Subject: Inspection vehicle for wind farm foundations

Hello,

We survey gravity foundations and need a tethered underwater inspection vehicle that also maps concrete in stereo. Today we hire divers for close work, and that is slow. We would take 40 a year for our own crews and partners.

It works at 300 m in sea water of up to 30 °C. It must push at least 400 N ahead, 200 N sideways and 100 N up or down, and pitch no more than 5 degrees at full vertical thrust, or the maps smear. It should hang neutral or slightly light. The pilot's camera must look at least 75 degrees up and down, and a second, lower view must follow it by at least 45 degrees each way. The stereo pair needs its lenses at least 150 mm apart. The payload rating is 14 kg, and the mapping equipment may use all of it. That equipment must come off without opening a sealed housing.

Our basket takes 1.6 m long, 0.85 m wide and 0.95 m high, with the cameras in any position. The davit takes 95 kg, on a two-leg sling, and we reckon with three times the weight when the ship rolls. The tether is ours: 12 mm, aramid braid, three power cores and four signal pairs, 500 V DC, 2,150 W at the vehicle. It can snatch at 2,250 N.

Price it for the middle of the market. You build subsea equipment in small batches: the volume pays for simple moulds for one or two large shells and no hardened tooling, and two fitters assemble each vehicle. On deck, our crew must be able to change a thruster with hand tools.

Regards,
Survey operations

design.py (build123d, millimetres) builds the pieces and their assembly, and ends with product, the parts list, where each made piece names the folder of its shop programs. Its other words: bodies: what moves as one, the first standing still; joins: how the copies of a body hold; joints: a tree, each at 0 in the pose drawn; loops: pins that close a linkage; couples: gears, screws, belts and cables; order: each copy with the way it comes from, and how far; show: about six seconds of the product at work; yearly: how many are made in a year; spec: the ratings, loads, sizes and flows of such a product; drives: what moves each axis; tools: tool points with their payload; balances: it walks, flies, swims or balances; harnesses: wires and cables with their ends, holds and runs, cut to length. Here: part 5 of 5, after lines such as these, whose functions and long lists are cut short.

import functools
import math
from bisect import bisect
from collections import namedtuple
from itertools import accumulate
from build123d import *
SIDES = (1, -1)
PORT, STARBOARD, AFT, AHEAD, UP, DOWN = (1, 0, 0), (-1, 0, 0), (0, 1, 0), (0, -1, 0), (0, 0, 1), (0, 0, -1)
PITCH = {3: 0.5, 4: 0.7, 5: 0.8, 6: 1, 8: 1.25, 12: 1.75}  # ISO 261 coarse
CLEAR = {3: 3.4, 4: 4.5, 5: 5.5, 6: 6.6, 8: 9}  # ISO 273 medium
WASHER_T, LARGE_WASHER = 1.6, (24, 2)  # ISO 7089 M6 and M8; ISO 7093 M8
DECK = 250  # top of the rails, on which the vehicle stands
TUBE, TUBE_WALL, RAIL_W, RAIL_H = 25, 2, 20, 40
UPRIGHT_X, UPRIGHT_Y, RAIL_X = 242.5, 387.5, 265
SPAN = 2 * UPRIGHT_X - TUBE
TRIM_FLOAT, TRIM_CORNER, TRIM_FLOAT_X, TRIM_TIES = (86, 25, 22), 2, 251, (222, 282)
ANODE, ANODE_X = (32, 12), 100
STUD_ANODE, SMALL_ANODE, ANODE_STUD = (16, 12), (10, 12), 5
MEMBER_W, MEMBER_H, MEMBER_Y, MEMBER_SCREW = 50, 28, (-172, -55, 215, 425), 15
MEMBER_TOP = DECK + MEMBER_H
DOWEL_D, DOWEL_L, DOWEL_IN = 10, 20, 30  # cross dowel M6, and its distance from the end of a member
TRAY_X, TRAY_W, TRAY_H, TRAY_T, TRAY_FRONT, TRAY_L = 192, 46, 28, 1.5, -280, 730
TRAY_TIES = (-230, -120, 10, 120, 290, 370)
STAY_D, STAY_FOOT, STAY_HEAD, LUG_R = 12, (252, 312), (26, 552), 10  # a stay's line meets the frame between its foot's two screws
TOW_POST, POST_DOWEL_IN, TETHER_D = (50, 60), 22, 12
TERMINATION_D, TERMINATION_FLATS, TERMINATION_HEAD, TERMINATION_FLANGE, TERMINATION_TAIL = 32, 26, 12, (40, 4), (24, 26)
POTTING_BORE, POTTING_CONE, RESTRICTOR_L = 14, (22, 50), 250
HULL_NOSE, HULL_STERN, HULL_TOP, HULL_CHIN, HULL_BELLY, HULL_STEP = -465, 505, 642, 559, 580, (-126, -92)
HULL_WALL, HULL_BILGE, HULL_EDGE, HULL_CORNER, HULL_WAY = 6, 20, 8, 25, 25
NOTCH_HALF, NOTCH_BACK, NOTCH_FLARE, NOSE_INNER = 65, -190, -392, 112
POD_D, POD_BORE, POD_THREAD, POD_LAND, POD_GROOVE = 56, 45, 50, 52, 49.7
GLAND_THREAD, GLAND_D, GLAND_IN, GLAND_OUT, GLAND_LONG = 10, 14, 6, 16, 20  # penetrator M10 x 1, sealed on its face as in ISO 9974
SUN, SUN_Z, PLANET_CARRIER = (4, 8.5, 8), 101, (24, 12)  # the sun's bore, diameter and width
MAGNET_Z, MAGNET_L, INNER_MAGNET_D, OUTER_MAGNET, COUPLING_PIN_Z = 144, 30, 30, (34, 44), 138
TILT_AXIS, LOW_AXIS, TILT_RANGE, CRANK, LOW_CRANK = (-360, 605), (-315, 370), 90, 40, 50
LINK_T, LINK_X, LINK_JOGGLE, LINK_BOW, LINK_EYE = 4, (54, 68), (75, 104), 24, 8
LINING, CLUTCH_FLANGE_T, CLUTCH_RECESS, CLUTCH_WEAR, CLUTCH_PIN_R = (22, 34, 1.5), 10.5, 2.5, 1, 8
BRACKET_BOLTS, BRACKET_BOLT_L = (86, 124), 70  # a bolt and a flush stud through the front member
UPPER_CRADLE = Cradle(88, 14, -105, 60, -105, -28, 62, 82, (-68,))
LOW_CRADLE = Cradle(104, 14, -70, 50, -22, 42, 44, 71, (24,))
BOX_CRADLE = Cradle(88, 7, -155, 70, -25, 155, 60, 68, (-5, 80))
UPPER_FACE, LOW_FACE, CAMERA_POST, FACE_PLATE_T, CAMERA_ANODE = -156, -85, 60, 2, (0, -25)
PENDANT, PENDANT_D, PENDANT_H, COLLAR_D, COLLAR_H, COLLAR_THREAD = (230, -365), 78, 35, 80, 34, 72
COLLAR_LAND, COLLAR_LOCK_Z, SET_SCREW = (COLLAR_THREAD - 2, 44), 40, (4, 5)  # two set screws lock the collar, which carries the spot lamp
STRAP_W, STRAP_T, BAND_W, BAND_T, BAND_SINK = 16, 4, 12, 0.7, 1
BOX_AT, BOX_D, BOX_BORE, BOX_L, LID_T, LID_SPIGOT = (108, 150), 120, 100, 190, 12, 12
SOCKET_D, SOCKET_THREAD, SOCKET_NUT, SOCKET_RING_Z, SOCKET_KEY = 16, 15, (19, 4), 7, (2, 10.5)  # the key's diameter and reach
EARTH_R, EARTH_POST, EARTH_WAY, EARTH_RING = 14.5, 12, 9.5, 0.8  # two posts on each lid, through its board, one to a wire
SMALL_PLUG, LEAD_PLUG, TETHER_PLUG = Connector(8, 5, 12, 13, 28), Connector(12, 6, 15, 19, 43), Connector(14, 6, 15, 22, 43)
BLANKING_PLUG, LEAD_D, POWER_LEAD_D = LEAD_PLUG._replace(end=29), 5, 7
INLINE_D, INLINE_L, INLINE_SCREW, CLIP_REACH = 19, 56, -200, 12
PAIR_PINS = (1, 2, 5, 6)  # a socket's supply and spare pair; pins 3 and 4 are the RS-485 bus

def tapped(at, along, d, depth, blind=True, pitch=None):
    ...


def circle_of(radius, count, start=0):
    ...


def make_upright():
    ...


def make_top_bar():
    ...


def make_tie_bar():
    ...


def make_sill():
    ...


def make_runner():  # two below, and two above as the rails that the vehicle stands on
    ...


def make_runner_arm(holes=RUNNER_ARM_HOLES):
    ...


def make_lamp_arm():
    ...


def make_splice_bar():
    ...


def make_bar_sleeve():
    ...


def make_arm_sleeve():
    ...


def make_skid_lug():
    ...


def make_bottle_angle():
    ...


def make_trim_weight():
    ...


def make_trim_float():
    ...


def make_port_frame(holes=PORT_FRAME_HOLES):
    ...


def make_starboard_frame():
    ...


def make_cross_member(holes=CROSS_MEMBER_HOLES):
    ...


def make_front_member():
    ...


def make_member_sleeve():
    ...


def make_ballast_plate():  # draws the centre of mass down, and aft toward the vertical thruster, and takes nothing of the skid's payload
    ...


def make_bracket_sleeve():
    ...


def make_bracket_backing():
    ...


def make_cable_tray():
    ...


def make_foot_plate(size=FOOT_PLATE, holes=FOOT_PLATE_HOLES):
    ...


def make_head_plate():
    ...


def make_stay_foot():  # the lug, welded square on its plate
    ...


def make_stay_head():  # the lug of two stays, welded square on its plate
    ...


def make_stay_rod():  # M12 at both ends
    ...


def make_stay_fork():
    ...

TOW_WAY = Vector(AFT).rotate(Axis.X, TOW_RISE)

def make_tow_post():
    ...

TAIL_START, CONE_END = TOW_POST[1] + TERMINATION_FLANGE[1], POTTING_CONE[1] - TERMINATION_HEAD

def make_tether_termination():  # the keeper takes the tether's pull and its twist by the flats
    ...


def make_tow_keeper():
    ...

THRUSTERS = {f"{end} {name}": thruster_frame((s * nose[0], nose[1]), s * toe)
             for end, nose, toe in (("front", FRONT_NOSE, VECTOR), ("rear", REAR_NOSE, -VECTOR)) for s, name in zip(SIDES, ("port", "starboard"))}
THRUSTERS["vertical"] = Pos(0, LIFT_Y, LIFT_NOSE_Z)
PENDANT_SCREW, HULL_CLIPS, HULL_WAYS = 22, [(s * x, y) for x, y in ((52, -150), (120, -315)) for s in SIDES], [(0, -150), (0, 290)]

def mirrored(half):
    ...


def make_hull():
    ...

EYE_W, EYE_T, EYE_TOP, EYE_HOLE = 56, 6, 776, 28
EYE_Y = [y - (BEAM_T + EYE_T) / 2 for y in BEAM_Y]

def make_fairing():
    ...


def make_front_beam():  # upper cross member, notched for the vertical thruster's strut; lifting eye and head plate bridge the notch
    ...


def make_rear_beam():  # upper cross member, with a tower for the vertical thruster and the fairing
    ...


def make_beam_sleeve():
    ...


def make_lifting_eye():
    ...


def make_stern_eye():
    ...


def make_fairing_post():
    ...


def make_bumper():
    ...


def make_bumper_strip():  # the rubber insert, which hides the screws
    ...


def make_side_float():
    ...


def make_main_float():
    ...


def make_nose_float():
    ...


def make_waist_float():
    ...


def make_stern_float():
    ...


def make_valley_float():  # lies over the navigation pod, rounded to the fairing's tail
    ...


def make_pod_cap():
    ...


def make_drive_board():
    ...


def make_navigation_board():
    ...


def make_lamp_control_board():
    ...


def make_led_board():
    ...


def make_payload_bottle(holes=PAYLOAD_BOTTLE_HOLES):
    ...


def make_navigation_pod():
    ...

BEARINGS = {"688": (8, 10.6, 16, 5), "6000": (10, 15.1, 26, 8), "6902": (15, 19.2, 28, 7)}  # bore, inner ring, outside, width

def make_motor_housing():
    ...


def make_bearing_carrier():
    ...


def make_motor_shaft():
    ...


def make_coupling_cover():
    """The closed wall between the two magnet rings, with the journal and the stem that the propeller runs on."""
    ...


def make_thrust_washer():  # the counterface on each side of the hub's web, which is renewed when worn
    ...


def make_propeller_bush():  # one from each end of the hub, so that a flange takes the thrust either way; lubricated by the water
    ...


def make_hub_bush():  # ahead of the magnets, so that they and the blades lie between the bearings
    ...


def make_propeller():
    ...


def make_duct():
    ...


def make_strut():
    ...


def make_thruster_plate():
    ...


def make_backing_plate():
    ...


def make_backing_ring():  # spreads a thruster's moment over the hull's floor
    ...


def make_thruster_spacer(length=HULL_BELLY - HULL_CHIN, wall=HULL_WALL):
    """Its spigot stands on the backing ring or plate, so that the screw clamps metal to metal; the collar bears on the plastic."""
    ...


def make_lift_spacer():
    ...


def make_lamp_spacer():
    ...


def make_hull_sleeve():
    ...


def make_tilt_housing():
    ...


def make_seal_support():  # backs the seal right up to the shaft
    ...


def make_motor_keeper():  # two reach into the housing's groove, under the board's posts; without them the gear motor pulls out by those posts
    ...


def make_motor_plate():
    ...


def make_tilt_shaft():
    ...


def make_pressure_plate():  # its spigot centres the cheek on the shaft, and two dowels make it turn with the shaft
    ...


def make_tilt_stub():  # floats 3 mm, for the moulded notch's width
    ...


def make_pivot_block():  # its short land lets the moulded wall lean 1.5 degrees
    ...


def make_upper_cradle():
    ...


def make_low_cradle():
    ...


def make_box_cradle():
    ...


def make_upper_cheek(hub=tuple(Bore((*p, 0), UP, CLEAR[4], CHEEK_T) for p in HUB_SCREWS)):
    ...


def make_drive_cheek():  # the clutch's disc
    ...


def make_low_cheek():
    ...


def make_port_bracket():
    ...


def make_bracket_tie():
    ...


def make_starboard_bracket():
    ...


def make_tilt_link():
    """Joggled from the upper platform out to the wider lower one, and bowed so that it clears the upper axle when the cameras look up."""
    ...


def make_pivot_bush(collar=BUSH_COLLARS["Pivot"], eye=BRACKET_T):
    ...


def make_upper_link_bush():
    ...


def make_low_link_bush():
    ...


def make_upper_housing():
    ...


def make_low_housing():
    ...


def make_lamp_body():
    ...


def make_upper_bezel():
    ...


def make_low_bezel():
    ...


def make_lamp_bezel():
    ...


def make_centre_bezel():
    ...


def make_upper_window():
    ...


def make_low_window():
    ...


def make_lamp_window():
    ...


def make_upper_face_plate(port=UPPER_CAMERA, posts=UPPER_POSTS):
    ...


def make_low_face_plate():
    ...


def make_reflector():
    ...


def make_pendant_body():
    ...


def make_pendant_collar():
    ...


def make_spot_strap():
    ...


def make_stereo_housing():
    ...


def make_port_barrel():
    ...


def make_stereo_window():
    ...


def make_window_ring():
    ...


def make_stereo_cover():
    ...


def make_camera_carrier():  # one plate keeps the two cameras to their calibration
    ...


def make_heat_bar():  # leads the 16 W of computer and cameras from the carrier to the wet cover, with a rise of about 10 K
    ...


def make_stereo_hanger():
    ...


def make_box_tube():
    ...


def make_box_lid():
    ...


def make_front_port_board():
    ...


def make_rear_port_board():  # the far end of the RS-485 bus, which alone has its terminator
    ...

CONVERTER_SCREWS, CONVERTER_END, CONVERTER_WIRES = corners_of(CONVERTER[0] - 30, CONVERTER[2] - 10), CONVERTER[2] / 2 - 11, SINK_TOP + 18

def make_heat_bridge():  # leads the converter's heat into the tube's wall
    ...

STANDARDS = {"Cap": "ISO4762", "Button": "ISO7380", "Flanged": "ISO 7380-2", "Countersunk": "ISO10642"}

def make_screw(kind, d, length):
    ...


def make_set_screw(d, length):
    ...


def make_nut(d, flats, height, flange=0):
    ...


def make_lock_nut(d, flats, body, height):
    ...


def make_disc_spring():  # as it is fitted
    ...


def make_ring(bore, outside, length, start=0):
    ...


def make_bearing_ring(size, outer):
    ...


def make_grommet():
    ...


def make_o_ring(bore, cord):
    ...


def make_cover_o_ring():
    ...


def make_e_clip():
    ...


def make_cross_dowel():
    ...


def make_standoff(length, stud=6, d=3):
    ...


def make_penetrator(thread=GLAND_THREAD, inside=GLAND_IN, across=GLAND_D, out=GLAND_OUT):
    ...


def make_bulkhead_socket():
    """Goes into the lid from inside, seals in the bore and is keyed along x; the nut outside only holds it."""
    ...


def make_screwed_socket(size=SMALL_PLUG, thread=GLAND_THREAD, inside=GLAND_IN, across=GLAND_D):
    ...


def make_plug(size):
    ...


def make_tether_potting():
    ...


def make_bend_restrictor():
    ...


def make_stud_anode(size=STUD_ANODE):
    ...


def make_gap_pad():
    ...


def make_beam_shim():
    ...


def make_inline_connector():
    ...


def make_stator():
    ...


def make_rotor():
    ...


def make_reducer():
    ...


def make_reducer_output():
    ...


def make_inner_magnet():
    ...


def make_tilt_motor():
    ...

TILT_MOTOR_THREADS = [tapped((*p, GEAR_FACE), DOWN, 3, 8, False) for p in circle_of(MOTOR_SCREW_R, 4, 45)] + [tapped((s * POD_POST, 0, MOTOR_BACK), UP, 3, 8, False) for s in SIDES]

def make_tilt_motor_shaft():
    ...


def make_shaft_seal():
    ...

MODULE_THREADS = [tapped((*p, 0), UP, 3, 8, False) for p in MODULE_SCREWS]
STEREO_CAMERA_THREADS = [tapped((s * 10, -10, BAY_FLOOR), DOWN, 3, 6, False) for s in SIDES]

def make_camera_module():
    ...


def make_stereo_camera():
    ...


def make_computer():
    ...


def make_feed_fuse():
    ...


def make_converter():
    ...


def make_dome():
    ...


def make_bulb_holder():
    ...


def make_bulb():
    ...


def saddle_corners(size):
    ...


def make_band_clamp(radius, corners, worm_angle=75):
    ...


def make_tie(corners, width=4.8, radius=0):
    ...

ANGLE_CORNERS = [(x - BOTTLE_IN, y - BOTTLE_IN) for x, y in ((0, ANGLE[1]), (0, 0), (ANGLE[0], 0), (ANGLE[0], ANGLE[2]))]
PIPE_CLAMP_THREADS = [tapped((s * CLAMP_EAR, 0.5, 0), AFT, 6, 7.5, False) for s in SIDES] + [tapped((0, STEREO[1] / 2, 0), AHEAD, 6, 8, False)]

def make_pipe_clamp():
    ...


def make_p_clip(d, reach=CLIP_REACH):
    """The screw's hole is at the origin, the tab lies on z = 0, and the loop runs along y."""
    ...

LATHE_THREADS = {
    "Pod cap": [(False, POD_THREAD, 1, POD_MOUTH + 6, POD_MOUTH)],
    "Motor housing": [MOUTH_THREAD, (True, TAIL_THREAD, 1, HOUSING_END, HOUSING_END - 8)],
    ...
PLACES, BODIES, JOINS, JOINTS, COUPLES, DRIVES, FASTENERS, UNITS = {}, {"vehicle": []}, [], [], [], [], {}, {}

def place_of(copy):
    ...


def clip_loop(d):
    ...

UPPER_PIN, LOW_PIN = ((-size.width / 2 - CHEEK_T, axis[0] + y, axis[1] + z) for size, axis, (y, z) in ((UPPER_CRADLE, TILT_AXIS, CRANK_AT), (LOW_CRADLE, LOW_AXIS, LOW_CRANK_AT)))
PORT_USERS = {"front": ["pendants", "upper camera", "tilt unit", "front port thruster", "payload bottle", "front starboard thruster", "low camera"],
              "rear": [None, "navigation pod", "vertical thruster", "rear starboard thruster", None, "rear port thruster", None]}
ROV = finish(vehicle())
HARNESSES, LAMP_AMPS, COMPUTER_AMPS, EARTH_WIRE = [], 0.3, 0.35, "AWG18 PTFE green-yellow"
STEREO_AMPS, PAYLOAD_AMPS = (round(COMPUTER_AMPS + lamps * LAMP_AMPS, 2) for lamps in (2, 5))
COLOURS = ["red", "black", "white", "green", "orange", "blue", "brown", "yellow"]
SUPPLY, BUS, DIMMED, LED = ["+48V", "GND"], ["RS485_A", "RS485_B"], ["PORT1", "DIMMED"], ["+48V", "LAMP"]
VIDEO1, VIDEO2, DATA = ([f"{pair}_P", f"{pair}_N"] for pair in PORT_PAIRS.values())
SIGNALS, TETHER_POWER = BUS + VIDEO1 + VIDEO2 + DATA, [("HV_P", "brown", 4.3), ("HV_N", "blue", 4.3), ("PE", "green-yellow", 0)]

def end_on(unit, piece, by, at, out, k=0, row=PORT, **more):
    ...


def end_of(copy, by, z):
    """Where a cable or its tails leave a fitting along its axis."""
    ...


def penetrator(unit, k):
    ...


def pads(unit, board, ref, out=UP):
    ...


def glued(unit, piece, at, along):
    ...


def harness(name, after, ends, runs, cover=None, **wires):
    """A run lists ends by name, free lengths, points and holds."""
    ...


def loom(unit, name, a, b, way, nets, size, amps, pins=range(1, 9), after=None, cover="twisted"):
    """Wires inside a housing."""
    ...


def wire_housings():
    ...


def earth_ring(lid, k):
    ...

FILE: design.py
def wire_box():
    """Every loom has the slack to draw a lid 130 mm out of the tube, where a hand reaches its plugs."""
    box, block, front, rear = (UNITS[name] for name in ("junction box", "converter block", "front lid", "rear lid"))
    wall = BOX_BORE / 2 - 1.4
    for lid, board, side in ((front, "Front port", -1), (rear, "Rear port", 1)):
        loom(box, f"feed to {lid.name}", end_on(block, "Converter", "XT90", (16, CONVERTER_WIRES, side * CONVERTER_END), (0, 0, side)), pads(lid, board, "J8"),
             [190, (27, -9, side * 73), (35, 6, side * 54), (31, 15, side * 28), (13, 22, side * 24), (2, 16, side * 54)], SUPPLY, 10, 21, after="@converter block")
    case = end_on(block, "Converter", "lead", (0, CONVERTER_WIRES, -CONVERTER_END), DOWN)
    for name, a, b, way in (
            ("converter", case, earth_ring(front, 0), [210, front.at(-14, -34, 46), front.at(-38, -18, 44), front.at(-28, -30, 36), front.at(4, -40, 38), front.at(34, -26, 38)]),
            ("front lid", earth_ring(rear, 1), earth_ring(front, 1),
             [220, box.at(24, -28, 76), box.at(-4, -42, 72), box.at(-26, -34, 66), box.at(0, -32, 62), box.at(36, -26, 56), box.at(44, -12, 30), glued(box, "Box tube", (wall, 0, 0), DOWN),
              225, box.at(44, 12, -30), box.at(30, 32, -56), box.at(4, 42, -68), box.at(-30, 32, -70), box.at(-44, 0, -72), box.at(-30, -20, -78)])):
        harness(f"earth of {name}", "@converter block", {"a": a, "b": b}, [["a", *way, "b"]], wires=[["PE", "a.1", "b.1", EARTH_WIRE, 0]])
    loom(box, "bus link", pads(rear, "Rear port", "J10"), pads(front, "Front port", "J10"),
         [230, (30, 28, 60), (-10, 40, 50), (-36, 20, 55), (-30, 4, 30), glued(box, "Box tube", (-wall, 0, 0), DOWN), 220, (-30, 4, -25), (-14, 8, -45), (-16, -14, -62), (-38, -10, -55), (-20, 0, -62)],
         BUS, 26, 0.02, after="@rear lid")
    fork = {"at": box.at(0, 0, 76), "along": box.way(UP)}
    harness("tether tails", "@converter block",
            {"in": end_of("Tether socket-1", "lead", -LID_T), "pe": earth_ring(rear, 0), "data": pads(front, "Front port", "J9"),
             "hv": end_on(block, "Converter", "Mini-Fit 2x2", (-16, CONVERTER_WIRES, CONVERTER_END), UP)},
            [["in", 20, fork, 170, box.at(-6, 2, 30), box.at(-20, 10, 14), box.at(-32, 6, 36), box.at(-28, -6, 64), "hv"], [fork, 70, box.at(-10, -4, 62), box.at(-26, -12, 70), "pe"],
             [fork, 220, box.at(-4, 14, 20), box.at(-14, 28, 8), box.at(-20, 30, 40), box.at(-4, 38, 50), {**glued(box, "Box tube", (0, wall, 0), DOWN), "after": "@rear lid"},
              220, box.at(-4, 36, -55), box.at(-16, 20, -40), box.at(-18, 20, -12), box.at(-32, 26, -25), "data"]], "twisted",
            wires=[[net, f"in.{k}", f"hv.{k}", f"AWG20 PTFE 600 V {colour}", amps] for k, (net, colour, amps) in enumerate(TETHER_POWER[:2], 1)] + [["PE", "in.3", "pe.1", EARTH_WIRE, 0]]
            + [[net, f"in.{k + 4}", f"data.{k + 1}", f"AWG28 PTFE {COLOURS[k]}", 0.02] for k, net in enumerate(SIGNALS)])


# Outside the housings run polyurethane leads with twisted pairs, each with a plug at its source. It comes moulded to its penetrator, hangs on its housing from the bench on,
# and is put into its clips before they are screwed down; the order lays them all in one late step
def gland(name):
    return end_of(penetrator(UNITS[name], 0), "mould", GLAND_OUT)


def outlet(name, k):
    return end_of(UNITS[name].plugs[k], "mould", SMALL_PLUG.end)


def plug_of(user):
    end = "front" if user in PORT_USERS["front"] else "rear"
    return end_of(UNITS[f"{end} lid"].plugs[PORT_USERS[end].index(user)], "mould", LEAD_PLUG.end)


def tied(copy, at, along):
    return {"tie": copy, "at": list(at), "along": list(along)}


def clipped(unit, k):
    clip = UNITS[unit].has["Cable clip"][k]
    loop = Plane(place_of(clip) * clip_loop(LEAD_D))
    return {"by": clip, "at": list(loop.origin), "along": list(loop.z_dir)}


def in_tray(side, k, d=POWER_LEAD_D, wall=-1):
    return tied(f"Cable tray-{SIDES.index(side) + 1}", (side * (TRAY_X + wall * (TRAY_W - 2 * TRAY_T - d) / 2), TRAY_TIES[k], MEMBER_TOP + TRAY_H - 1), AFT)


def on_stay(side, station, reach, turn, d=LEAD_D):
    """Tied along a stay, so far from its foot and so many degrees round it from its aft side."""
    number = 2 * station + SIDES.index(side) + 1
    rod, (y, x) = UNITS[f"stay {number}"], circle_of((STAY_D + d) / 2, 1, turn)[0]
    return tied(f"Stay rod-{number}", rod.at(side * x, y, reach), rod.way(UP))


def on_member(k, x):
    return tied(UNITS["lower deck"].members[k], (x, MEMBER_Y[k] - 15, MEMBER_TOP + POWER_LEAD_D / 2), PORT)


def on_top_bar(x, tie=False):
    at = [x, (TUBE + LEAD_D) / 2 - UPRIGHT_Y, DECK + TUBE - 8]
    return tied("Top bar-1", at, PORT) if tie else {"by": "tape", "on": "Top bar-1", "at": at, "along": PORT}


def cable(nets, amps, to="b", kind="cable", d=LEAD_D, pins=range(1, 9)):
    size = 1 if d == POWER_LEAD_D else 0.5 if len(nets) == 2 else 0.25
    return {"kind": f"{len(nets)}x{size} {kind}", "d": d, "from": "a", "to": to,
            "cores": [[net, str(pins[k]), str(k + 1), COLOURS[k], 0.02 if net in SIGNALS else amps] for k, net in enumerate(nets)]}


def lead(name, way, nets, amps, source=None, end=None, cover=None, **make):
    harness(f"{name} lead", ROV.wired, {"a": source or plug_of(name), "b": end or gland(name)}, [["a", *way, "b"]], cover, cables=[cable(nets, amps, **make)])


def wire_vehicle():
    for name, way in {"front port": [152, (160, -70, 316), in_tray(1, 1), 111, in_tray(1, 0), 150, (160, -280, 335)],
                      "front starboard": [145, on_member(1, -20), 81, on_member(1, -100), 140, (-160, -70, 314), in_tray(-1, 1), 111, in_tray(-1, 0), 150, (-160, -280, 335)],
                      "rear port": [145, (165, 340, 335)],
                      "rear starboard": [240, (60, 335, 298), (20, 270, 290), on_member(2, -40), 61, on_member(2, -100), 148, (-160, 238, 314), in_tray(-1, 4), 135],
                      "vertical": [335, (40, 335, 350), (-10, 270, 365), on_stay(-1, 1, 186, -90, POWER_LEAD_D), 66, on_stay(-1, 1, 251, -90, POWER_LEAD_D),
                                   335, (-45, 130, 530), (-35, 0, 540), (-8, -28, 570)]}.items():
        lead(f"{name} thruster", way, SUPPLY + BUS, 6.3, d=POWER_LEAD_D)
    lead("navigation pod", [325, (50, 325, 400), (*HULL_WAYS[1], HULL_BELLY)], SUPPLY + BUS, 0.05)
    lead("tilt unit", [190, on_stay(1, 0, 236, 0, POWER_LEAD_D), 300, (42, -64, 500), (12, -105, 508), (*HULL_WAYS[0], HULL_CHIN), (40, -160, 598),
                       {"by": "tape", "on": "Hull-1", "at": [NOTCH_HALF + HULL_WALL + POWER_LEAD_D / 2, -235, 605], "along": AFT}, 131,  # the nose float then shuts it in against this wall
                       {"by": "tape", "on": "Tilt housing-1", "at": [83, TILT_AXIS[0], TILT_AXIS[1] + (POD_D + POWER_LEAD_D) / 2], "along": AFT},
                       194, (125, -418, 618), (178, -434, 606)], SUPPLY + BUS, 0.3, d=POWER_LEAD_D)
    lead("upper camera", [190, on_stay(1, 0, 254, 90), 134, clipped("hull", 0), 400, (40, -230, 610), (5, -300, 710)], SUPPLY + VIDEO1, 0.1, kind="robot cable", pins=PAIR_PINS)
    deck = tied("Front member-1", (35, MEMBER_Y[0] + 12, MEMBER_TOP + LEAD_D / 2), PORT)  # held on both sides of the tilt loop, it can reach neither duct
    lead("low camera", [205, (85, -90, 310), deck, 240, (-40, -175, 290), (-55, -215, 310), (-35, -258, 332), clipped("low platform", 0),
                        135, (45, -262, 340), (45, -235, 360), (15, -222, 395)], SUPPLY + VIDEO2, 0.1, kind="robot cable", pins=PAIR_PINS)
    fork = {"at": [28, -150, 530], "along": AHEAD}
    harness("pendant lead", ROV.wired, {"a": plug_of("pendants"), "b": gland("port pendant"), "c": gland("starboard pendant")},
            [["a", 132, on_stay(1, 0, 222, -100, 2 * LEAD_D), 144, fork, 190, (90, -255, 538), clipped("hull", 2), 100, "b"],
             [fork, 228, (-90, -255, 538), clipped("hull", 3), 100, "c"]],
            cables=[cable(DIMMED, 1.6, end) for end in "bc"])
    ends = {"a": {**end_of("Tether socket-1", "M17 12", TETHER_PLUG.end), "drawn": "Tether plug-1", "amps": 10, "mm2": 1.5, "fitted_in_place": True},  # moulded on once the termination is on the tether
            "b": {"by": "open", "at": UNITS["tether end"].at(0, 0, TAIL_START + RESTRICTOR_L + 30), "out": list(-TOW_WAY)}}
    cone = {"by": "Tether potting-1", "at": UNITS["tether end"].at(0, 0, (TAIL_START - TERMINATION_HEAD) / 2), "along": list(TOW_WAY)}
    cores = [(net, f"{colour} 1.5 mm2", amps) for net, colour, amps in TETHER_POWER] + [(net, colour, 0.02) for net, colour in zip(SIGNALS, COLOURS)]
    # Floats on its first metres keep the slack above the vehicle.
    # Three power cores of 1.5 mm2 and four pairs of 0.25 mm2 in an aramid braid that breaks at 10 kN; the kind names one size, and only the vehicle's end of the tether is drawn
    harness("tether", ROV.wired, ends, [["a", 281, cone, 318, "b"]],
            cables=[{"kind": "11x0.25 yellow aramid cable", "d": TETHER_D, "from": "a", "to": "b", "cores": [[net, str(k), str(k), *rest] for k, (net, *rest) in enumerate(cores, 1)]}])


def wire_skid():
    nets, (low, high) = SUPPLY + BUS + DATA, (end_of("Inline connector-1", "mould", s * INLINE_L / 2) for s in SIDES)
    lead("payload bottle", [275, (0, -95, 300), clipped("lower deck", 0), 345, (-80, -300, 315), (-78, -395, 330), (-108, -435, 325)], nets, PAYLOAD_AMPS)
    lead("stereo whip", [160, (-150, -445, 315), (-170, -432, 345)], nets, STEREO_AMPS, outlet("payload bottle", 1), high)
    lead("stereo camera", [150, (-205, -398, 190), (-212, -376, 152)], nets, STEREO_AMPS, low, kind="blue cable")
    under_arm = tied("Lamp arm-2", (-RAIL_X, -470, DECK - RAIL_H - LEAD_D / 2), AFT)
    on_upright = tied("Upright-2", (SPAN / 2 - 3.5, -UPRIGHT_Y, 185), UP)
    for name, source, channel, way, more in (
            ("port spot", ("payload bottle", 2), 1, [196, (-100, -432, 300), (-94, -392, 286), (-70, -369, 275), on_top_bar(-30), 97, on_top_bar(66, tie=True), 65, on_top_bar(130), 235, (168, -355, 425)], {}),
            ("starboard spot", ("payload bottle", 3), 2, [220, (-140, -430, 360), (-155, -390, 390), (-168, -355, 425)], {}),
            ("centre", ("payload bottle", 4), 3, [280, (-182, -435, 325), (-212, -395, 315), in_tray(-1, 0, LEAD_D, 1), 111, in_tray(-1, 1, LEAD_D, 1), 130,
                                                  on_stay(-1, 0, 101, 0), 150, on_stay(-1, 0, 248, 90), 138, clipped("hull", 1), 330, (-20, -290, 560)], {"kind": "robot cable"}),
            ("starboard skid", ("stereo camera", 1), 1, [168, (-215, -390, 238), under_arm, 78], {}),
            ("port skid", ("stereo camera", 2), 3, [105, (210, -368, 235), on_upright, 190, (240, -430, 148)], {"cover": "yellow spiral"})):
        lead(f"{name} lamp", way, ["+48V", f"LAMP{channel}>LAMP"], LAMP_AMPS, outlet(*source), **more)


wire_housings()
wire_box()
wire_vehicle()
wire_skid()


def copies(piece, shape):
    return [place * shape for place in PLACES[piece]]


if __name__ == "__main__":
    assembly = Compound(children=[
        *copies("Hull", make_hull()),  # Hull
        *copies("Bumper", make_bumper()),  # Bumper
        *copies("Flange nut M6", make_nut(6, 10, 6, flange=14)),  # Flange nut M6
        *copies("Bumper strip", make_bumper_strip()),  # Bumper strip
        *copies("Pendant body", make_pendant_body()),  # Pendant body
        *copies("Penetrator", make_penetrator()),  # Penetrator
        *copies("Bulb holder", make_bulb_holder()),  # Bulb holder
        *copies("Bulb", make_bulb()),  # Bulb
        *copies("O-ring 60x2", make_o_ring(60, 2)),  # O-ring 60x2
        *copies("Glass dome", make_dome()),  # Glass dome
        *copies("Pendant collar", make_pendant_collar()),  # Pendant collar
        *copies("Set screw", make_set_screw(*SET_SCREW)),  # Set screw
        *copies("Tilt housing", make_tilt_housing()),  # Tilt housing
        *copies("Bearing 6902 outer", make_bearing_ring("6902", outer=True)),  # Bearing 6902 outer
        *copies("Bearing 6902 inner", make_bearing_ring("6902", outer=False)),  # Bearing 6902 inner
        *copies("Seal support", make_seal_support()),  # Seal support
        *copies("Shaft seal", make_shaft_seal()),  # Shaft seal
        *copies("Tilt shaft", make_tilt_shaft()),  # Tilt shaft
        *copies("Tilt motor", make_tilt_motor()),  # Tilt motor
        *copies("Tilt motor shaft", make_tilt_motor_shaft()),  # Tilt motor shaft
        *copies("Motor plate", make_motor_plate()),  # Motor plate
        *copies("Dowel pin 3x10", make_ring(0, 3, 10)),  # Dowel pin 3x10
        *copies("Motor keeper", make_motor_keeper()),  # Motor keeper
        *copies("Stud anode", make_stud_anode()),  # Stud anode
        *copies("Small anode", make_stud_anode(SMALL_ANODE)),  # Small anode
        *copies("Standoff M3x25", make_standoff(25)),  # Standoff M3x25
        *copies("Drive board", make_drive_board()),  # Drive board
        *copies("O-ring 49.5x1.5", make_o_ring(49.5, 1.5)),  # O-ring 49.5x1.5
        *copies("Pod cap", make_pod_cap()),  # Pod cap
        *copies("Pivot block", make_pivot_block()),  # Pivot block
        *copies("Tilt stub", make_tilt_stub()),  # Tilt stub
        *copies("Pivot washer", make_ring(4.3, 12, 1)),  # Pivot washer
        *copies("Rear beam", make_rear_beam()),  # Rear beam
        *copies("Front beam", make_front_beam()),  # Front beam
        *copies("Beam sleeve", make_beam_sleeve()),  # Beam sleeve
        *copies("Fairing post", make_fairing_post()),  # Fairing post
        *copies("Cross dowel", make_cross_dowel()),  # Cross dowel
        *copies("Beam shim", make_beam_shim()),  # Beam shim
        *copies("Head plate", make_head_plate()),  # Head plate
        *copies("Stay head", make_stay_head()),  # Stay head
        *copies("Backing plate", make_backing_plate()),  # Backing plate
        *copies("Motor housing", make_motor_housing()),  # Motor housing
        *copies("Bearing 6000 outer", make_bearing_ring("6000", outer=True)),  # Bearing 6000 outer
        *copies("Bearing 6000 inner", make_bearing_ring("6000", outer=False)),  # Bearing 6000 inner
        *copies("Thruster stator", make_stator()),  # Thruster stator
        *copies("Motor shaft", make_motor_shaft()),  # Motor shaft
        *copies("Sun pinion", make_ring(*SUN, SUN_Z)),  # Sun pinion
        *copies("Thruster rotor", make_rotor()),  # Thruster rotor
        *copies("Bearing carrier", make_bearing_carrier()),  # Bearing carrier
        *copies("Bearing 688 outer", make_bearing_ring("688", outer=True)),  # Bearing 688 outer
        *copies("Bearing 688 inner", make_bearing_ring("688", outer=False)),  # Bearing 688 inner
        *copies("Reducer", make_reducer()),  # Reducer
        *copies("Reducer output", make_reducer_output()),  # Reducer output
        *copies("Inner magnet ring", make_inner_magnet()),  # Inner magnet ring
        *copies("Dowel pin 3x16", make_ring(0, 3, 16)),  # Dowel pin 3x16
        *copies("Strut", make_strut()),  # Strut
        *copies("O-ring 47.5x1.5", make_o_ring(47.5, 1.5)),  # O-ring 47.5x1.5
        *copies("Coupling cover", make_coupling_cover()),  # Coupling cover
        *copies("Propeller", make_propeller()),  # Propeller
        *copies("Propeller bush", make_propeller_bush()),  # Propeller bush
        *copies("Outer magnet ring", make_ring(*OUTER_MAGNET, MAGNET_L, MAGNET_Z)),  # Outer magnet ring
        *copies("Hub bush", make_hub_bush()),  # Hub bush
        *copies("Thrust washer", make_thrust_washer()),  # Thrust washer
        *copies("E-clip", make_e_clip()),  # E-clip
        *copies("Duct", make_duct()),  # Duct
        *copies("Thruster plate", make_thruster_plate()),  # Thruster plate
        *copies("Lifting eye", make_lifting_eye()),  # Lifting eye
        *copies("Stern eye", make_stern_eye()),  # Stern eye
        *copies("Large washer M8", make_ring(8.4, *LARGE_WASHER)),  # Large washer M8
        *copies("Lock nut M8", make_lock_nut(8, 13, 6.8, 9.2)),  # Lock nut M8
        *copies("Lock nut M6", make_lock_nut(6, 10, 5.2, 7)),  # Lock nut M6
        *copies("Washer M8", make_ring(8.4, 16, WASHER_T)),  # Washer M8
        *copies("Backing ring", make_backing_ring()),  # Backing ring
        *copies("Thruster spacer", make_thruster_spacer()),  # Thruster spacer
        *copies("Lift spacer", make_lift_spacer()),  # Lift spacer
        *copies("Hull sleeve", make_hull_sleeve()),  # Hull sleeve
        *copies("Tow post", make_tow_post()),  # Tow post
        *copies("Navigation pod", make_navigation_pod()),  # Navigation pod
        *copies("Depth sensor", make_penetrator(out=12)),  # Depth sensor
        *copies("Standoff M3x50", make_standoff(50)),  # Standoff M3x50
        *copies("Navigation board", make_navigation_board()),  # Navigation board
        *copies("Pod clip", make_p_clip(POD_D)),  # Pod clip
        *copies("Grommet", make_grommet()),  # Grommet
        *copies("Cable clip", make_p_clip(LEAD_D)),  # Cable clip
        *copies("Stay rod", make_stay_rod()),  # Stay rod
        *copies("Thin nut M12", make_nut(12, 18, 6)),  # Thin nut M12
        *copies("Stay fork", make_stay_fork()),  # Stay fork
        *copies("Foot plate", make_foot_plate()),  # Foot plate
        *copies("Stay foot", make_stay_foot()),  # Stay foot
        *copies("Cross member", make_cross_member()),  # Cross member
        *copies("Front member", make_front_member()),  # Front member
        *copies("Member sleeve", make_member_sleeve()),  # Member sleeve
        *copies("Ballast plate", make_ballast_plate()),  # Ballast plate
        *copies("Bracket sleeve", make_bracket_sleeve()),  # Bracket sleeve
        *copies("Bracket backing", make_bracket_backing()),  # Bracket backing
        *copies("Bracket stud", make_ring(0, 6, BRACKET_BOLT_L, -BRACKET_BOLT_L)),  # Bracket stud
        *copies("Cable tray", make_cable_tray()),  # Cable tray
        *copies("Zinc anode", make_ring(CLEAR[6], *ANODE)),  # Zinc anode
        *copies("Box cradle", make_box_cradle()),  # Box cradle
        *copies("Box tube", make_box_tube()),  # Box tube
        *copies("Heat bridge", make_heat_bridge()),  # Heat bridge
        *copies("Converter", make_converter()),  # Converter
        *copies("Feed fuse", make_feed_fuse()),  # Feed fuse
        *copies("Box lid", make_box_lid()),  # Box lid
        *copies("Tether socket", make_screwed_socket(TETHER_PLUG, 16, LID_T, 22)),  # Tether socket
        *copies("Bulkhead socket", make_bulkhead_socket()),  # Bulkhead socket
        *copies("O-ring 13x1.5", make_o_ring(13, 1.5)),  # O-ring 13x1.5
        *copies("Socket nut", make_nut(SOCKET_THREAD, *SOCKET_NUT)),  # Socket nut
        *copies("Rear port board", make_rear_port_board()),  # Rear port board
        *copies("Front port board", make_front_port_board()),  # Front port board
        *copies("Earth post", make_standoff(EARTH_POST, d=4)),  # Earth post
        *copies("O-ring 95x3", make_o_ring(95, 3)),  # O-ring 95x3
        *copies("Vent plug", make_penetrator(16, LID_T, 22, 12)),  # Vent plug
        *copies("Box band clamp", make_band_clamp(BOX_CRADLE.seat - BAND_SINK, saddle_corners(BOX_CRADLE))),  # Box band clamp
        *copies("Port frame", make_port_frame()),  # Port frame
        *copies("Starboard frame", make_starboard_frame()),  # Starboard frame
        *copies("Upper cradle", make_upper_cradle()),  # Upper cradle
        *copies("Upper cheek", make_upper_cheek()),  # Upper cheek
        *copies("Drive cheek", make_drive_cheek()),  # Drive cheek
        *copies("Clutch lining", make_ring(*LINING)),  # Clutch lining
        *copies("Pressure plate", make_pressure_plate()),  # Pressure plate
        *copies("Disc spring", make_disc_spring()),  # Disc spring
        *copies("Lamp spacer", make_lamp_spacer()),  # Lamp spacer
        *copies("Lamp body", make_lamp_body()),  # Lamp body
        *copies("LED board", make_led_board()),  # LED board
        *copies("Reflector", make_reflector()),  # Reflector
        *copies("O-ring 40x2", make_o_ring(40, 2)),  # O-ring 40x2
        *copies("Lamp window", make_lamp_window()),  # Lamp window
        *copies("Centre bezel", make_centre_bezel()),  # Centre bezel
        *copies("Upper link bush", make_upper_link_bush()),  # Upper link bush
        *copies("Tilt link", make_tilt_link()),  # Tilt link
        *copies("Low cradle", make_low_cradle()),  # Low cradle
        *copies("Low cheek", make_low_cheek()),  # Low cheek
        *copies("Low housing", make_low_housing()),  # Low housing
        *copies("Standoff M3x60", make_standoff(CAMERA_POST)),  # Standoff M3x60
        *copies("Camera module", make_camera_module()),  # Camera module
        *copies("Low face plate", make_low_face_plate()),  # Low face plate

        *copies("O-ring 77x2.5", make_o_ring(77, 2.5)),  # O-ring 77x2.5
        *copies("Low window", make_low_window()),  # Low window
        *copies("Low bezel", make_low_bezel()),  # Low bezel
        *copies("Low band clamp", make_band_clamp(LOW_CRADLE.seat - BAND_SINK, saddle_corners(LOW_CRADLE))),  # Low band clamp
        *copies("Low link bush", make_low_link_bush()),  # Low link bush
        *copies("Pivot bush", make_pivot_bush()),  # Pivot bush
        *copies("Port bracket", make_port_bracket()),  # Port bracket
        *copies("Starboard bracket", make_starboard_bracket()),  # Starboard bracket
        *copies("Bracket tie", make_bracket_tie()),  # Bracket tie
        *copies("Upper housing", make_upper_housing()),  # Upper housing
        *copies("Upper face plate", make_upper_face_plate()),  # Upper face plate
        *copies("O-ring 118x2.5", make_o_ring(118, 2.5)),  # O-ring 118x2.5
        *copies("Upper window", make_upper_window()),  # Upper window
        *copies("Upper bezel", make_upper_bezel()),  # Upper bezel
        *copies("Upper band clamp", make_band_clamp(UPPER_CRADLE.seat - BAND_SINK, saddle_corners(UPPER_CRADLE), 90)),  # Upper band clamp
        *copies("Lamp bezel", make_lamp_bezel()),  # Lamp bezel
        *copies("Washer M6", make_ring(6.4, 12, WASHER_T)),  # Washer M6
        *copies("Spot strap", make_spot_strap()),  # Spot strap
        *copies("Spot band clamp", make_band_clamp(COLLAR_D / 2, [(s * STRAP_W / 2, -COLLAR_D / 2 - STRAP_T) for s in (-1, 1)], 20)),  # Spot band clamp
        *copies("Upright", make_upright()),  # Upright
        *copies("Sill", make_sill()),  # Sill
        *copies("Skid lug", make_skid_lug()),  # Skid lug
        *copies("Tie bar", make_tie_bar()),  # Tie bar
        *copies("Runner", make_runner()),  # Runner
        *copies("Splice bar", make_splice_bar()),  # Splice bar
        *copies("Top bar", make_top_bar()),  # Top bar
        *copies("Bottle angle", make_bottle_angle()),  # Bottle angle
        *copies("Runner arm", make_runner_arm()),  # Runner arm
        *copies("Lamp arm", make_lamp_arm()),  # Lamp arm
        *copies("Bar sleeve", make_bar_sleeve()),  # Bar sleeve
        *copies("Arm sleeve", make_arm_sleeve()),  # Arm sleeve
        *copies("Trim float", make_trim_float()),  # Trim float
        *copies("Trim tie", make_tie(mirrored([(TUBE / 2, TUBE + TRIM_FLOAT[2]), (TUBE / 2, 0)]))),  # Trim tie
        *copies("Trim weight", make_trim_weight()),  # Trim weight
        *copies("Stereo housing", make_stereo_housing()),  # Stereo housing
        *copies("Long penetrator", make_penetrator(inside=GLAND_LONG)),  # Long penetrator
        *copies("Long socket", make_screwed_socket(inside=GLAND_LONG)),  # Long socket
        *copies("Camera carrier", make_camera_carrier()),  # Camera carrier
        *copies("Heat bar", make_heat_bar()),  # Heat bar
        *copies("Gap pad", make_gap_pad()),  # Gap pad
        *copies("Stereo camera", make_stereo_camera()),  # Stereo camera
        *copies("Computer", make_computer()),  # Computer
        *copies("Standoff M3x10", make_standoff(10, 3)),  # Standoff M3x10
        *copies("Lamp control board", make_lamp_control_board()),  # Lamp control board
        *copies("Cover O-ring", make_cover_o_ring()),  # Cover O-ring
        *copies("Stereo cover", make_stereo_cover()),  # Stereo cover
        *copies("O-ring 52x2", make_o_ring(52, 2)),  # O-ring 52x2
        *copies("Port barrel", make_port_barrel()),  # Port barrel
        *copies("Pipe clamp", make_pipe_clamp()),  # Pipe clamp
        *copies("Stereo window", make_stereo_window()),  # Stereo window
        *copies("Window ring", make_window_ring()),  # Window ring
        *copies("Stereo hanger", make_stereo_hanger()),  # Stereo hanger
        *copies("Black lamp body", make_lamp_body()),  # Black lamp body
        *copies("Payload bottle", make_payload_bottle()),  # Payload bottle
        *copies("Small socket", make_screwed_socket()),  # Small socket
        *copies("Small plug", make_plug(SMALL_PLUG)),  # Small plug
        *copies("Bottle tie", make_tie(ANGLE_CORNERS, radius=POD_D / 2)),  # Bottle tie
        *copies("Connector clip", make_p_clip(INLINE_D)),  # Connector clip
        *copies("Inline connector", make_inline_connector()),  # Inline connector
        *copies("Lead plug", make_plug(LEAD_PLUG)),  # Lead plug
        *copies("Blanking plug", make_plug(BLANKING_PLUG)),  # Blanking plug
        *copies("Tether termination", make_tether_termination()),  # Tether termination
        *copies("Bend restrictor", make_bend_restrictor()),  # Bend restrictor
        *copies("Tether potting", make_tether_potting()),  # Tether potting
        *copies("Tow keeper", make_tow_keeper()),  # Tow keeper
        *copies("Tether plug", make_plug(TETHER_PLUG)),  # Tether plug
        *copies("Main float", make_main_float()),  # Main float
        *copies("Nose float", make_nose_float()),  # Nose float
        *copies("Waist float", make_waist_float()),  # Waist float
        *copies("Stern float", make_stern_float()),  # Stern float
        *copies("Valley float", make_valley_float()),  # Valley float
        *copies("Side float", make_side_float()),  # Side float
        *copies("Float washer", make_ring(6.4, 24, 2)),  # Float washer
        *copies("Fairing", make_fairing()),  # Fairing
        *copies("Button screw M3x8", make_screw("Button", 3, 8)),  # Button screw M3x8
        *copies("Button screw M5x16", make_screw("Button", 5, 16)),  # Button screw M5x16
        *copies("Button screw M5x20", make_screw("Button", 5, 20)),  # Button screw M5x20
        *copies("Button screw M6x10", make_screw("Button", 6, 10)),  # Button screw M6x10
        *copies("Button screw M6x16", make_screw("Button", 6, 16)),  # Button screw M6x16
        *copies("Button screw M6x20", make_screw("Button", 6, 20)),  # Button screw M6x20
        *copies("Button screw M6x35", make_screw("Button", 6, 35)),  # Button screw M6x35
        *copies("Button screw M6x40", make_screw("Button", 6, 40)),  # Button screw M6x40
        *copies("Button screw M6x60", make_screw("Button", 6, 60)),  # Button screw M6x60
        *copies("Button screw M6x70", make_screw("Button", 6, 70)),  # Button screw M6x70
        *copies("Cap screw M3x10", make_screw("Cap", 3, 10)),  # Cap screw M3x10
        *copies("Cap screw M3x16", make_screw("Cap", 3, 16)),  # Cap screw M3x16
        *copies("Cap screw M3x30", make_screw("Cap", 3, 30)),  # Cap screw M3x30
        *copies("Cap screw M3x8", make_screw("Cap", 3, 8)),  # Cap screw M3x8
        *copies("Cap screw M4x12", make_screw("Cap", 4, 12)),  # Cap screw M4x12
        *copies("Cap screw M4x20", make_screw("Cap", 4, 20)),  # Cap screw M4x20
        *copies("Cap screw M4x70", make_screw("Cap", 4, 70)),  # Cap screw M4x70
        *copies("Cap screw M4x8", make_screw("Cap", 4, 8)),  # Cap screw M4x8
        *copies("Cap screw M5x10", make_screw("Cap", 5, 10)),  # Cap screw M5x10
        *copies("Cap screw M5x20", make_screw("Cap", 5, 20)),  # Cap screw M5x20
        *copies("Cap screw M6x20", make_screw("Cap", 6, 20)),  # Cap screw M6x20
        *copies("Cap screw M6x40", make_screw("Cap", 6, 40)),  # Cap screw M6x40
        *copies("Cap screw M6x45", make_screw("Cap", 6, 45)),  # Cap screw M6x45
        *copies("Cap screw M6x50", make_screw("Cap", 6, 50)),  # Cap screw M6x50
        *copies("Cap screw M6x90", make_screw("Cap", 6, 90)),  # Cap screw M6x90
        *copies("Cap screw M8x30", make_screw("Cap", 8, 30)),  # Cap screw M8x30
        *copies("Cap screw M8x40", make_screw("Cap", 8, 40)),  # Cap screw M8x40
        *copies("Cap screw M8x45", make_screw("Cap", 8, 45)),  # Cap screw M8x45
        *copies("Cap screw M8x50", make_screw("Cap", 8, 50)),  # Cap screw M8x50
        *copies("Countersunk screw M3x12", make_screw("Countersunk", 3, 12)),  # Countersunk screw M3x12
        *copies("Flanged screw M4x12", make_screw("Flanged", 4, 12)),  # Flanged screw M4x12
        *copies("Flanged screw M4x16", make_screw("Flanged", 4, 16)),  # Flanged screw M4x16
        *copies("Flanged screw M6x16", make_screw("Flanged", 6, 16)),  # Flanged screw M6x16
        *copies("Flanged screw M6x20", make_screw("Flanged", 6, 20)),  # Flanged screw M6x20
        *copies("Flanged screw M6x25", make_screw("Flanged", 6, 25)),  # Flanged screw M6x25
        *copies("Flanged screw M6x30", make_screw("Flanged", 6, 30)),  # Flanged screw M6x30
        *copies("Flanged screw M6x35", make_screw("Flanged", 6, 35)),  # Flanged screw M6x35
        *copies("Flanged screw M6x60", make_screw("Flanged", 6, 60)),  # Flanged screw M6x60
    ])

MADE = {
    ("aluminium 6063-T6", "aluminium"): ["Upright", "Top bar", "Tie bar", "Sill", "Runner", "Skid lug", "Runner arm", "Lamp arm", "Splice bar", "Bottle angle",
        "Heat bridge", "Heat bar"],
    ("mild steel S235", "zinc steel"): ["Trim weight"],
    ("PP", "#e6dfc0 plastic"): ["Port frame", "Starboard frame", "Front member", "Cross member", "Front beam", "Rear beam", "Upper cradle", "Low cradle", "Box cradle", "Tow post"],
    ("HDPE", "#c0181c plastic"): ["Hull"],
    ("ASA", "#f0cc14 plastic"): ["Fairing"],
    ("foam", "#d99a12 paint"): ["Side float", "Main float", "Nose float", "Waist float", "Stern float", "Valley float"],
    ("foam", "white paint"): ["Trim float"],
    ("stainless steel 316", "stainless steel"): ["Cable tray", "Stay foot", "Foot plate", "Stay head", "Head plate", "Stay rod", "Lifting eye", "Thruster plate", "Thruster spacer", "Lamp spacer",
        "Motor shaft", "Tilt shaft", "Tilt stub", "Upper cheek", "Low cheek", "Port bracket", "Starboard bracket", "Tilt link", "Spot strap", "Tether termination", "Tow keeper",
        "Drive cheek", "Stern eye", "Lift spacer", "Hull sleeve", "Beam sleeve", "Member sleeve", "Bracket sleeve", "Bracket backing", "Bracket tie", "Thrust washer", "Ballast plate"],
    ("aluminium 6061-T6", "black anodised"): ["Pod cap", "Motor housing", "Strut", "Tilt housing", "Payload bottle", "Navigation pod", "Upper housing", "Low housing",
        "Upper face plate", "Low face plate", "Pendant body", "Pendant collar", "Box tube", "Box lid", "Stereo cover", "Stereo hanger", "Backing plate", "Backing ring",
        "Black lamp body"],
    ("aluminium 6061-T6", "aluminium"): ["Bearing carrier", "Motor plate", "Motor keeper", "Seal support", "Camera carrier", "Lamp body", "Centre bezel", "Low bezel", "Reflector",
        "Bar sleeve", "Arm sleeve"],
    ("titanium grade 2", "titanium"): ["Coupling cover"],
    ("aluminium 6061-T6", "#b01c28 anodised"): ["Upper bezel"],
    ("acetal (POM)", "black plastic"): ["Stay fork", "Pivot block", "Fairing post"],
    ("acetal (POM)", "white plastic"): ["Lamp bezel", "Hub bush"],
    ("phenolic laminate", "#7a4a22 plastic"): ["Propeller bush"],
    ("acetal (POM)", "#eab308 plastic"): ["Stereo housing", "Port barrel", "Window ring"],
    ("PA6", "black plastic"): ["Duct"],
    ("PA12", "#a81820 plastic"): ["Propeller"],
    ("PA12", "black plastic"): ["Bumper"],
    ("rubber EPDM", "#6e2438 plastic"): ["Bumper strip"],
    ("phosphor bronze", "bronze"): ["Pivot bush", "Upper link bush", "Low link bush", "Pressure plate"],
    ("acrylic", "clear"): ["Upper window", "Low window", "Lamp window", "Stereo window"],
    ("FR4", "green"): ["Drive board", "Navigation board", "Lamp control board", "Front port board", "Rear port board"],
    ("FR4", "white plastic"): ["LED board"],
}


def unit_as_sold(name, material, finish, grams, threads=(), **more):
    return {"bought": name, "material": material, "finish": finish, "grams": grams, **({"threads": list(threads)} if threads else {}), **more}


def female(*holes):
    return [{"male": False, "d": h.d, "pitch": h.pitch, "from": list(h.at), "to": list(Vector(h.at) + Vector(h.along) * h.depth)} for h in holes]


def male(d, pitch, start, end):
    return [{"male": True, "d": d, "pitch": pitch, "from": [0, 0, start], "to": [0, 0, end]}]


def socket_thread(size):
    return female(tapped((0, 0, size.mouth), DOWN, size.bore, size.mouth - size.floor, pitch=1))


def plug_thread(size):
    return male(size.bore, 1, size.mouth, size.floor)


def screw_as_sold(kind, d, length):
    """Flanged screws bear on plastics, at 2 N m for M6 and 0.6 N m for M4. Screws into metal go in with thread lock or a lock nut."""
    if kind == "Flanged":
        return unit_as_sold(f"flanged button screw {STANDARDS[kind]} M{d}x{length}, A4, with nylon locking patch", *STAINLESS, round(d * d * (length + d) / 190, 1), male(d, PITCH[d], 0, -length))
    return {"bought": f"{STANDARDS[kind]} M{d}x{length}", **A4}


A4 = {"material": "stainless steel 316", "finish": "stainless steel"}
STAINLESS = tuple(A4.values())
THRUSTER_MOTOR = "frameless brushless motor 44 x 32, 48 V, 300 W, 0.43 N m at 6000 rpm, Hall sensors and thermistor"
REDUCER = "planetary reducer 42 mm, one stage, 5:1, 3 N m, 95% efficient, ball-bearing output, with its motor pinion"
TILT_MOTOR = "brushless planetary gear motor 42 mm, 48 V, 10 W, 504:1, 6 rpm, 8 N m, keyed shaft 10 x 28, Hall sensors and absolute encoder"
COUPLING = "coaxial magnetic coupling 2.8 N m, 8 poles, neodymium magnets on steel back iron, potted in epoxy"
BOUGHT = {
    **{piece: screw_as_sold(*size) for piece, size in FASTENERS.items()},
    **{piece: {"bought": standard, **A4} for piece, standard in (("Thin nut M12", "ISO4035 M12"), ("Washer M6", "ISO7089 M6"), ("Washer M8", "ISO7089 M8"), ("E-clip", "DIN6799 9"),
                                                                ("Lock nut M6", "ISO7040 M6"), ("Lock nut M8", "ISO7040 M8"), ("Bracket stud", f"ROD M6x{BRACKET_BOLT_L}"),
                                                                ("Dowel pin 3x16", "ISO2338 3x16"), ("Dowel pin 3x10", "ISO2338 3x10"), ("Set screw", "ISO4026 M4x5"))},
    **{piece: {"bought": piece.replace("O-ring", "ORING"), "material": "rubber NBR"} for piece in PLACES if piece.startswith("O-ring")},
    **{f"Bearing {size} {ring}": {"bought": f"BEARING {size}"} for size in BEARINGS for ring in ("inner", "outer")},
    "Flange nut M6": unit_as_sold("serrated flange lock nut DIN 6923 M6, A4", *STAINLESS, 3, female(tapped((0, 0, 0), UP, 6, 6))),
    "Large washer M8": unit_as_sold("large washer ISO 7093 M8, A4", *STAINLESS, 6),
    "Disc spring": unit_as_sold("disc spring DIN 2093 A 25, 25 x 12.2 x 1.5, free height 2.05, stainless", *STAINLESS, 4.4),
    "Clutch lining": unit_as_sold("friction lining 34 x 22 x 1.5 for torque limiters, wet-running grade", "phenolic laminate", "dark grey plastic", 1.5),
    **{f"Standoff M3x{length}": unit_as_sold(f"male-female hexagon standoff M3 x {length} + {stud}", "brass", "brass", round(length / 5), male(3, 0.5, 0, -stud) + female(tapped((0, 0, length), DOWN, 3, 8)))
       for length, stud in ((10, 3), (25, 6), (50, 6), (60, 6))},
    **{f"{name} band clamp": unit_as_sold(f"worm-drive band clamp DIN 3017, {size} mm, W5", *STAINLESS, grams, flexible=True)
       for name, size, grams in (("Upper", "130-150", 45), ("Low", "100-120", 38), ("Box", "120-140", 43), ("Spot", "70-90", 32))},
    **{piece: unit_as_sold(name, "PA6", "black plastic", grams, flexible=True)
       for piece, name, grams in (("Trim tie", "cable tie 4.8 x 180", 1), ("Bottle tie", "cable tie 4.8 x 300", 2))},
    "Float washer": unit_as_sold("large washer 6.4 x 24 x 2, A4", *STAINLESS, 7),
    "Cross dowel": unit_as_sold("cross dowel barrel nut M6, 10 x 20, A4", *STAINLESS, 10, female(tapped((-DOWEL_D / 2, 0, 0), PORT, 6, DOWEL_D))),
    "Cover O-ring": unit_as_sold("O-ring 215 x 3, NBR 70", "rubber NBR", "black rubber", 6),
    "Shaft seal": unit_as_sold("high-pressure rotary shaft seal 18 x 32 x 7, 50 bar", "rubber NBR", "black rubber", 5),
    "Zinc anode": unit_as_sold("zinc disc anode 32 x 12", "zinc", "zinc", 66),
    "Stud anode": unit_as_sold("zinc button anode 16 x 12 on an M4 stud", "zinc", "zinc", 17, male(4, PITCH[4], 0, -ANODE_STUD)),
    "Small anode": unit_as_sold("zinc button anode 10 x 12 on an M4 stud", "zinc", "zinc", 7, male(4, PITCH[4], 0, -ANODE_STUD)),
    "Pivot washer": unit_as_sold("large washer ISO 7093 M4, A4", *STAINLESS, 0.8),
    "Beam shim": unit_as_sold("horseshoe shim 25 x 24, from a set of 1 to 5 mm", "PP", "white plastic", 1.3),
    "Gap pad": unit_as_sold("self-adhesive thermal gap pad 200 x 8 x 2, 5 W/m K", "silicone", "grey rubber", 9),
    "Tether potting": unit_as_sold("socketing resin for aramid terminations", "epoxy resin", "black plastic", 11),
    "Bend restrictor": unit_as_sold("tapered bend restrictor 36 x 250 for a 12 mm cable", "polyurethane", "black rubber", 130),
    "Pod clip": unit_as_sold("P-clip 56 mm, band 15 wide, rubber-lined A4, M6", "stainless steel 316", "black rubber", 30, flexible=True),
    "Cable clip": unit_as_sold("P-clip 5 mm, band 15 wide, rubber-lined A4, M6", "stainless steel 316", "black rubber", 8),
    "Connector clip": unit_as_sold("P-clip 19 mm, band 15 wide, rubber-lined A4, M6", "stainless steel 316", "black rubber", 14),
    "Inline connector": unit_as_sold("subsea inline plug and socket, 6 contacts, 300 V 10 A, mated under their locking sleeve", "polyurethane", "red plastic", 25),
    "Pipe clamp": unit_as_sold("two-screw pipe clamp 84 mm, rubber-lined A4, M6 boss", "stainless steel 316", "black rubber", 110, female(*PIPE_CLAMP_THREADS)),
    "Thruster stator": unit_as_sold(THRUSTER_MOTOR, "laminated silicon steel and copper", "copper", 205),
    "Thruster rotor": unit_as_sold(THRUSTER_MOTOR, "steel ring with neodymium magnets", "nickel", 120),
    "Reducer": unit_as_sold(REDUCER, "steel", "steel", 175),
    "Reducer output": unit_as_sold(REDUCER, "steel", "steel", 65),
    "Sun pinion": unit_as_sold(REDUCER, "steel", "steel", 3),
    "Inner magnet ring": unit_as_sold(COUPLING, "neodymium magnet", "nickel", 150),
    "Outer magnet ring": unit_as_sold(COUPLING, "steel", "black plastic", 125),
    "Tilt motor": unit_as_sold(TILT_MOTOR, "steel", "steel", 620, female(*TILT_MOTOR_THREADS)),
    "Tilt motor shaft": unit_as_sold(TILT_MOTOR, *STAINLESS, 9),
    "Penetrator": unit_as_sold("subsea cable penetrator M10 x 1 with O-ring and potted tails, 300 V 10 A", "aluminium and polyurethane", "black plastic", 8, male(GLAND_THREAD, 1, 0, -GLAND_IN)),
    "Long penetrator": unit_as_sold("subsea cable penetrator M10 x 1 x 20 with O-ring and potted tails, 300 V 10 A", "aluminium and polyurethane", "black plastic", 11, male(GLAND_THREAD, 1, 0, -GLAND_LONG)),
    **{piece: unit_as_sold(f"subsea bulkhead socket M10 x 1 x {length}, 6 contacts, 300 V 5 A, with O-ring and potted tails", "aluminium and polyurethane", "black plastic", grams,
                           male(GLAND_THREAD, 1, 0, -length) + socket_thread(SMALL_PLUG)) for piece, length, grams in (("Small socket", GLAND_IN, 5), ("Long socket", GLAND_LONG, 8))},
    "Small plug": unit_as_sold("subsea micro cable plug, 6 contacts, 300 V 5 A, with locking sleeve", "polyurethane", "black plastic", 4, plug_thread(SMALL_PLUG)),
    "Grommet": unit_as_sold("open grommet for a 25 mm hole in a 6 mm wall", "rubber EPDM", "black rubber", 3),
    "Earth post": unit_as_sold("male-female hexagon standoff M4 x 12 + 6", "brass", "brass", 4, male(4, PITCH[4], 0, -6) + female(tapped((0, 0, EARTH_POST), DOWN, 4, 8))),
    "Depth sensor": unit_as_sold("depth sensor 40 bar absolute, I2C, M10 x 1 with O-ring and leads", *STAINLESS, 12, male(GLAND_THREAD, 1, 0, -GLAND_IN)),
    "Vent plug": unit_as_sold("vacuum test and vent plug M16 x 1.5 with O-ring", *STAINLESS, 40, male(16, 1.5, 0, -LID_T)),
    "Tether socket": unit_as_sold("subsea bulkhead connector M16 x 1.5, 12 shrouded pins, 600 V 10 A, with O-ring and potted tails", *STAINLESS, 40, male(16, 1.5, 0, -LID_T) + socket_thread(TETHER_PLUG)),
    "Tether plug": unit_as_sold("subsea cable plug, 12 recessed contacts, 600 V 10 A, with locking sleeve", "polyurethane", "black plastic", 22, plug_thread(TETHER_PLUG)),
    "Bulkhead socket": unit_as_sold("subsea bulkhead socket, keyed, rear-mounted in a 16 mm bore, 6 contacts, 300 V 10 A, board pins", *STAINLESS, 32,
                                    male(SOCKET_THREAD, 1, LEAD_PLUG.mouth, -2) + socket_thread(LEAD_PLUG)),
    "Socket nut": unit_as_sold("jam nut M15 x 1, A4", *STAINLESS, 4, female(tapped((0, 0, 0), UP, SOCKET_THREAD, SOCKET_NUT[1], pitch=1))),
    "Lead plug": unit_as_sold("subsea cable plug, 6 contacts, 300 V 10 A, with locking sleeve", "polyurethane", "red plastic", 18, plug_thread(LEAD_PLUG)),
    "Blanking plug": unit_as_sold("subsea blanking plug with locking sleeve", "polyurethane", "red plastic", 8, plug_thread(BLANKING_PLUG)),
    "Converter": unit_as_sold("isolated DC-DC converter 500 V to 48 V, 2000 W, with input fuse and two outputs, each through a mini blade fuse holder", "aluminium", "black plastic", 320),
    "Feed fuse": unit_as_sold("mini blade fuse 25 A, 58 V DC, breaks 1000 A", "PA6", "white plastic", 0.6),
    "Camera module": unit_as_sold("colour camera module, 1/2 inch CCD, 3.8 mm f/1.4 lens, 91 degrees, 48 V 3 W, balanced video", "aluminium", "black plastic", 160, female(*MODULE_THREADS)),
    "Stereo camera": unit_as_sold("USB 3 machine-vision camera 29 x 29 with 6 mm lens, 5 V 3 W", "aluminium", "black plastic", 130, female(*STEREO_CAMERA_THREADS)),
    "Computer": unit_as_sold("embedded computer, 2 USB 3, single-pair Ethernet, 48 V 10 W", "aluminium", "dark grey paint", 55),
    "Bulb holder": unit_as_sold("ceramic lamp holder G6.35 with spring-clip contacts and screw terminals", "ceramic", "white plastic", 12),
    "Bulb": unit_as_sold("halogen capsule G6.35, 48 V 75 W", "glass", "clear", 3),
    "Glass dome": unit_as_sold("flanged borosilicate well glass 62 x 82 x 5", "glass", "clear", 165),
}


def cruise(seconds, tilt, front_port, front_starboard, rear_port, rear_starboard, vertical):
    turns = (front_port, front_starboard, rear_port, rear_starboard, vertical)
    return {"move": {"camera tilt": tilt, **{f"{name} propeller": 360 * n for name, n in zip(THRUSTERS, turns)}}, "seconds": seconds}


product = {
    "name": "Tethered underwater inspection ROV with stereo mapping skid",
    "yearly": 40,
    "pieces": {**{piece: {"folder": piece.lower().removeprefix("black ").replace(" ", "_"), "material": material, "finish": look} for (material, look), pieces in MADE.items() for piece in pieces}, **BOUGHT},
    "bodies": BODIES,
    "joins": JOINS,
    "joints": [*JOINTS,
               {"name": "camera tilt", "type": "hinge", "on": "vehicle", "moves": "camera platform", "at": [0, *TILT_AXIS], "axis": PORT, "range": [-TILT_RANGE, TILT_RANGE]},
               {"name": "link pin", "type": "hinge", "on": "camera platform", "moves": "link", "at": [-LINK_X[0] - LINK_T / 2, *UPPER_PIN[1:]], "axis": PORT},
               {"name": "low camera tilt", "type": "hinge", "on": "vehicle", "moves": "low platform", "at": [0, *LOW_AXIS], "axis": PORT}],
    "loops": [{"between": ["link", "low platform"], "at": [-LINK_X[1] - LINK_T / 2, *LOW_PIN[1:]], "axis": PORT}],
    "couples": COUPLES,
    "drives": DRIVES,
    "tools": [{"on": UNITS["lower deck"].members[1], "at": [0, MEMBER_Y[1], DECK], "payload_kg": 14}],
    "balances": True,  # it swims
    "harnesses": HARNESSES,
    "order": ROV.steps,
    "show": [{"light": True, "seconds": 0.5}, cruise(1.7, 60, 0, 0, 0, 0, 3), cruise(1.7, 0, 3, 3, 3, 3, 3), cruise(1.4, -45, 0, 6, 6, 0, 2), cruise(1.4, 0, 3, 3, 9, -3, 0)],
    # 60 kg for the base vehicle, and an estimated 16 kg for the skid and the other additions
    "spec": {"grams": 76000, "depth_m": 300, "volts": 500, "watts": 2150, "ip": 68, "ambient": 30,
             "loads": [{"on": "Lifting eye-1", "newtons": 2250, "way": UP, "at": [0, EYE_Y[0], EYE_TOP - 13]},  # hoisted at 3 g
                       {"on": "Stern eye-1", "newtons": 560, "way": UP, "at": [0, EYE_Y[1], EYE_TOP - 13]},
                       {"on": "Tether termination-1", "newtons": 2250, "way": AFT, "at": UNITS["tether end"].at(0, 0, 0)}]},
}
for piece, threads in LATHE_THREADS.items():
    product["pieces"][piece]["threads"] = [{"male": outside, "d": d, "pitch": pitch, "from": [0, 0, start], "to": [0, 0, end]} for outside, d, pitch, start, end in threads]
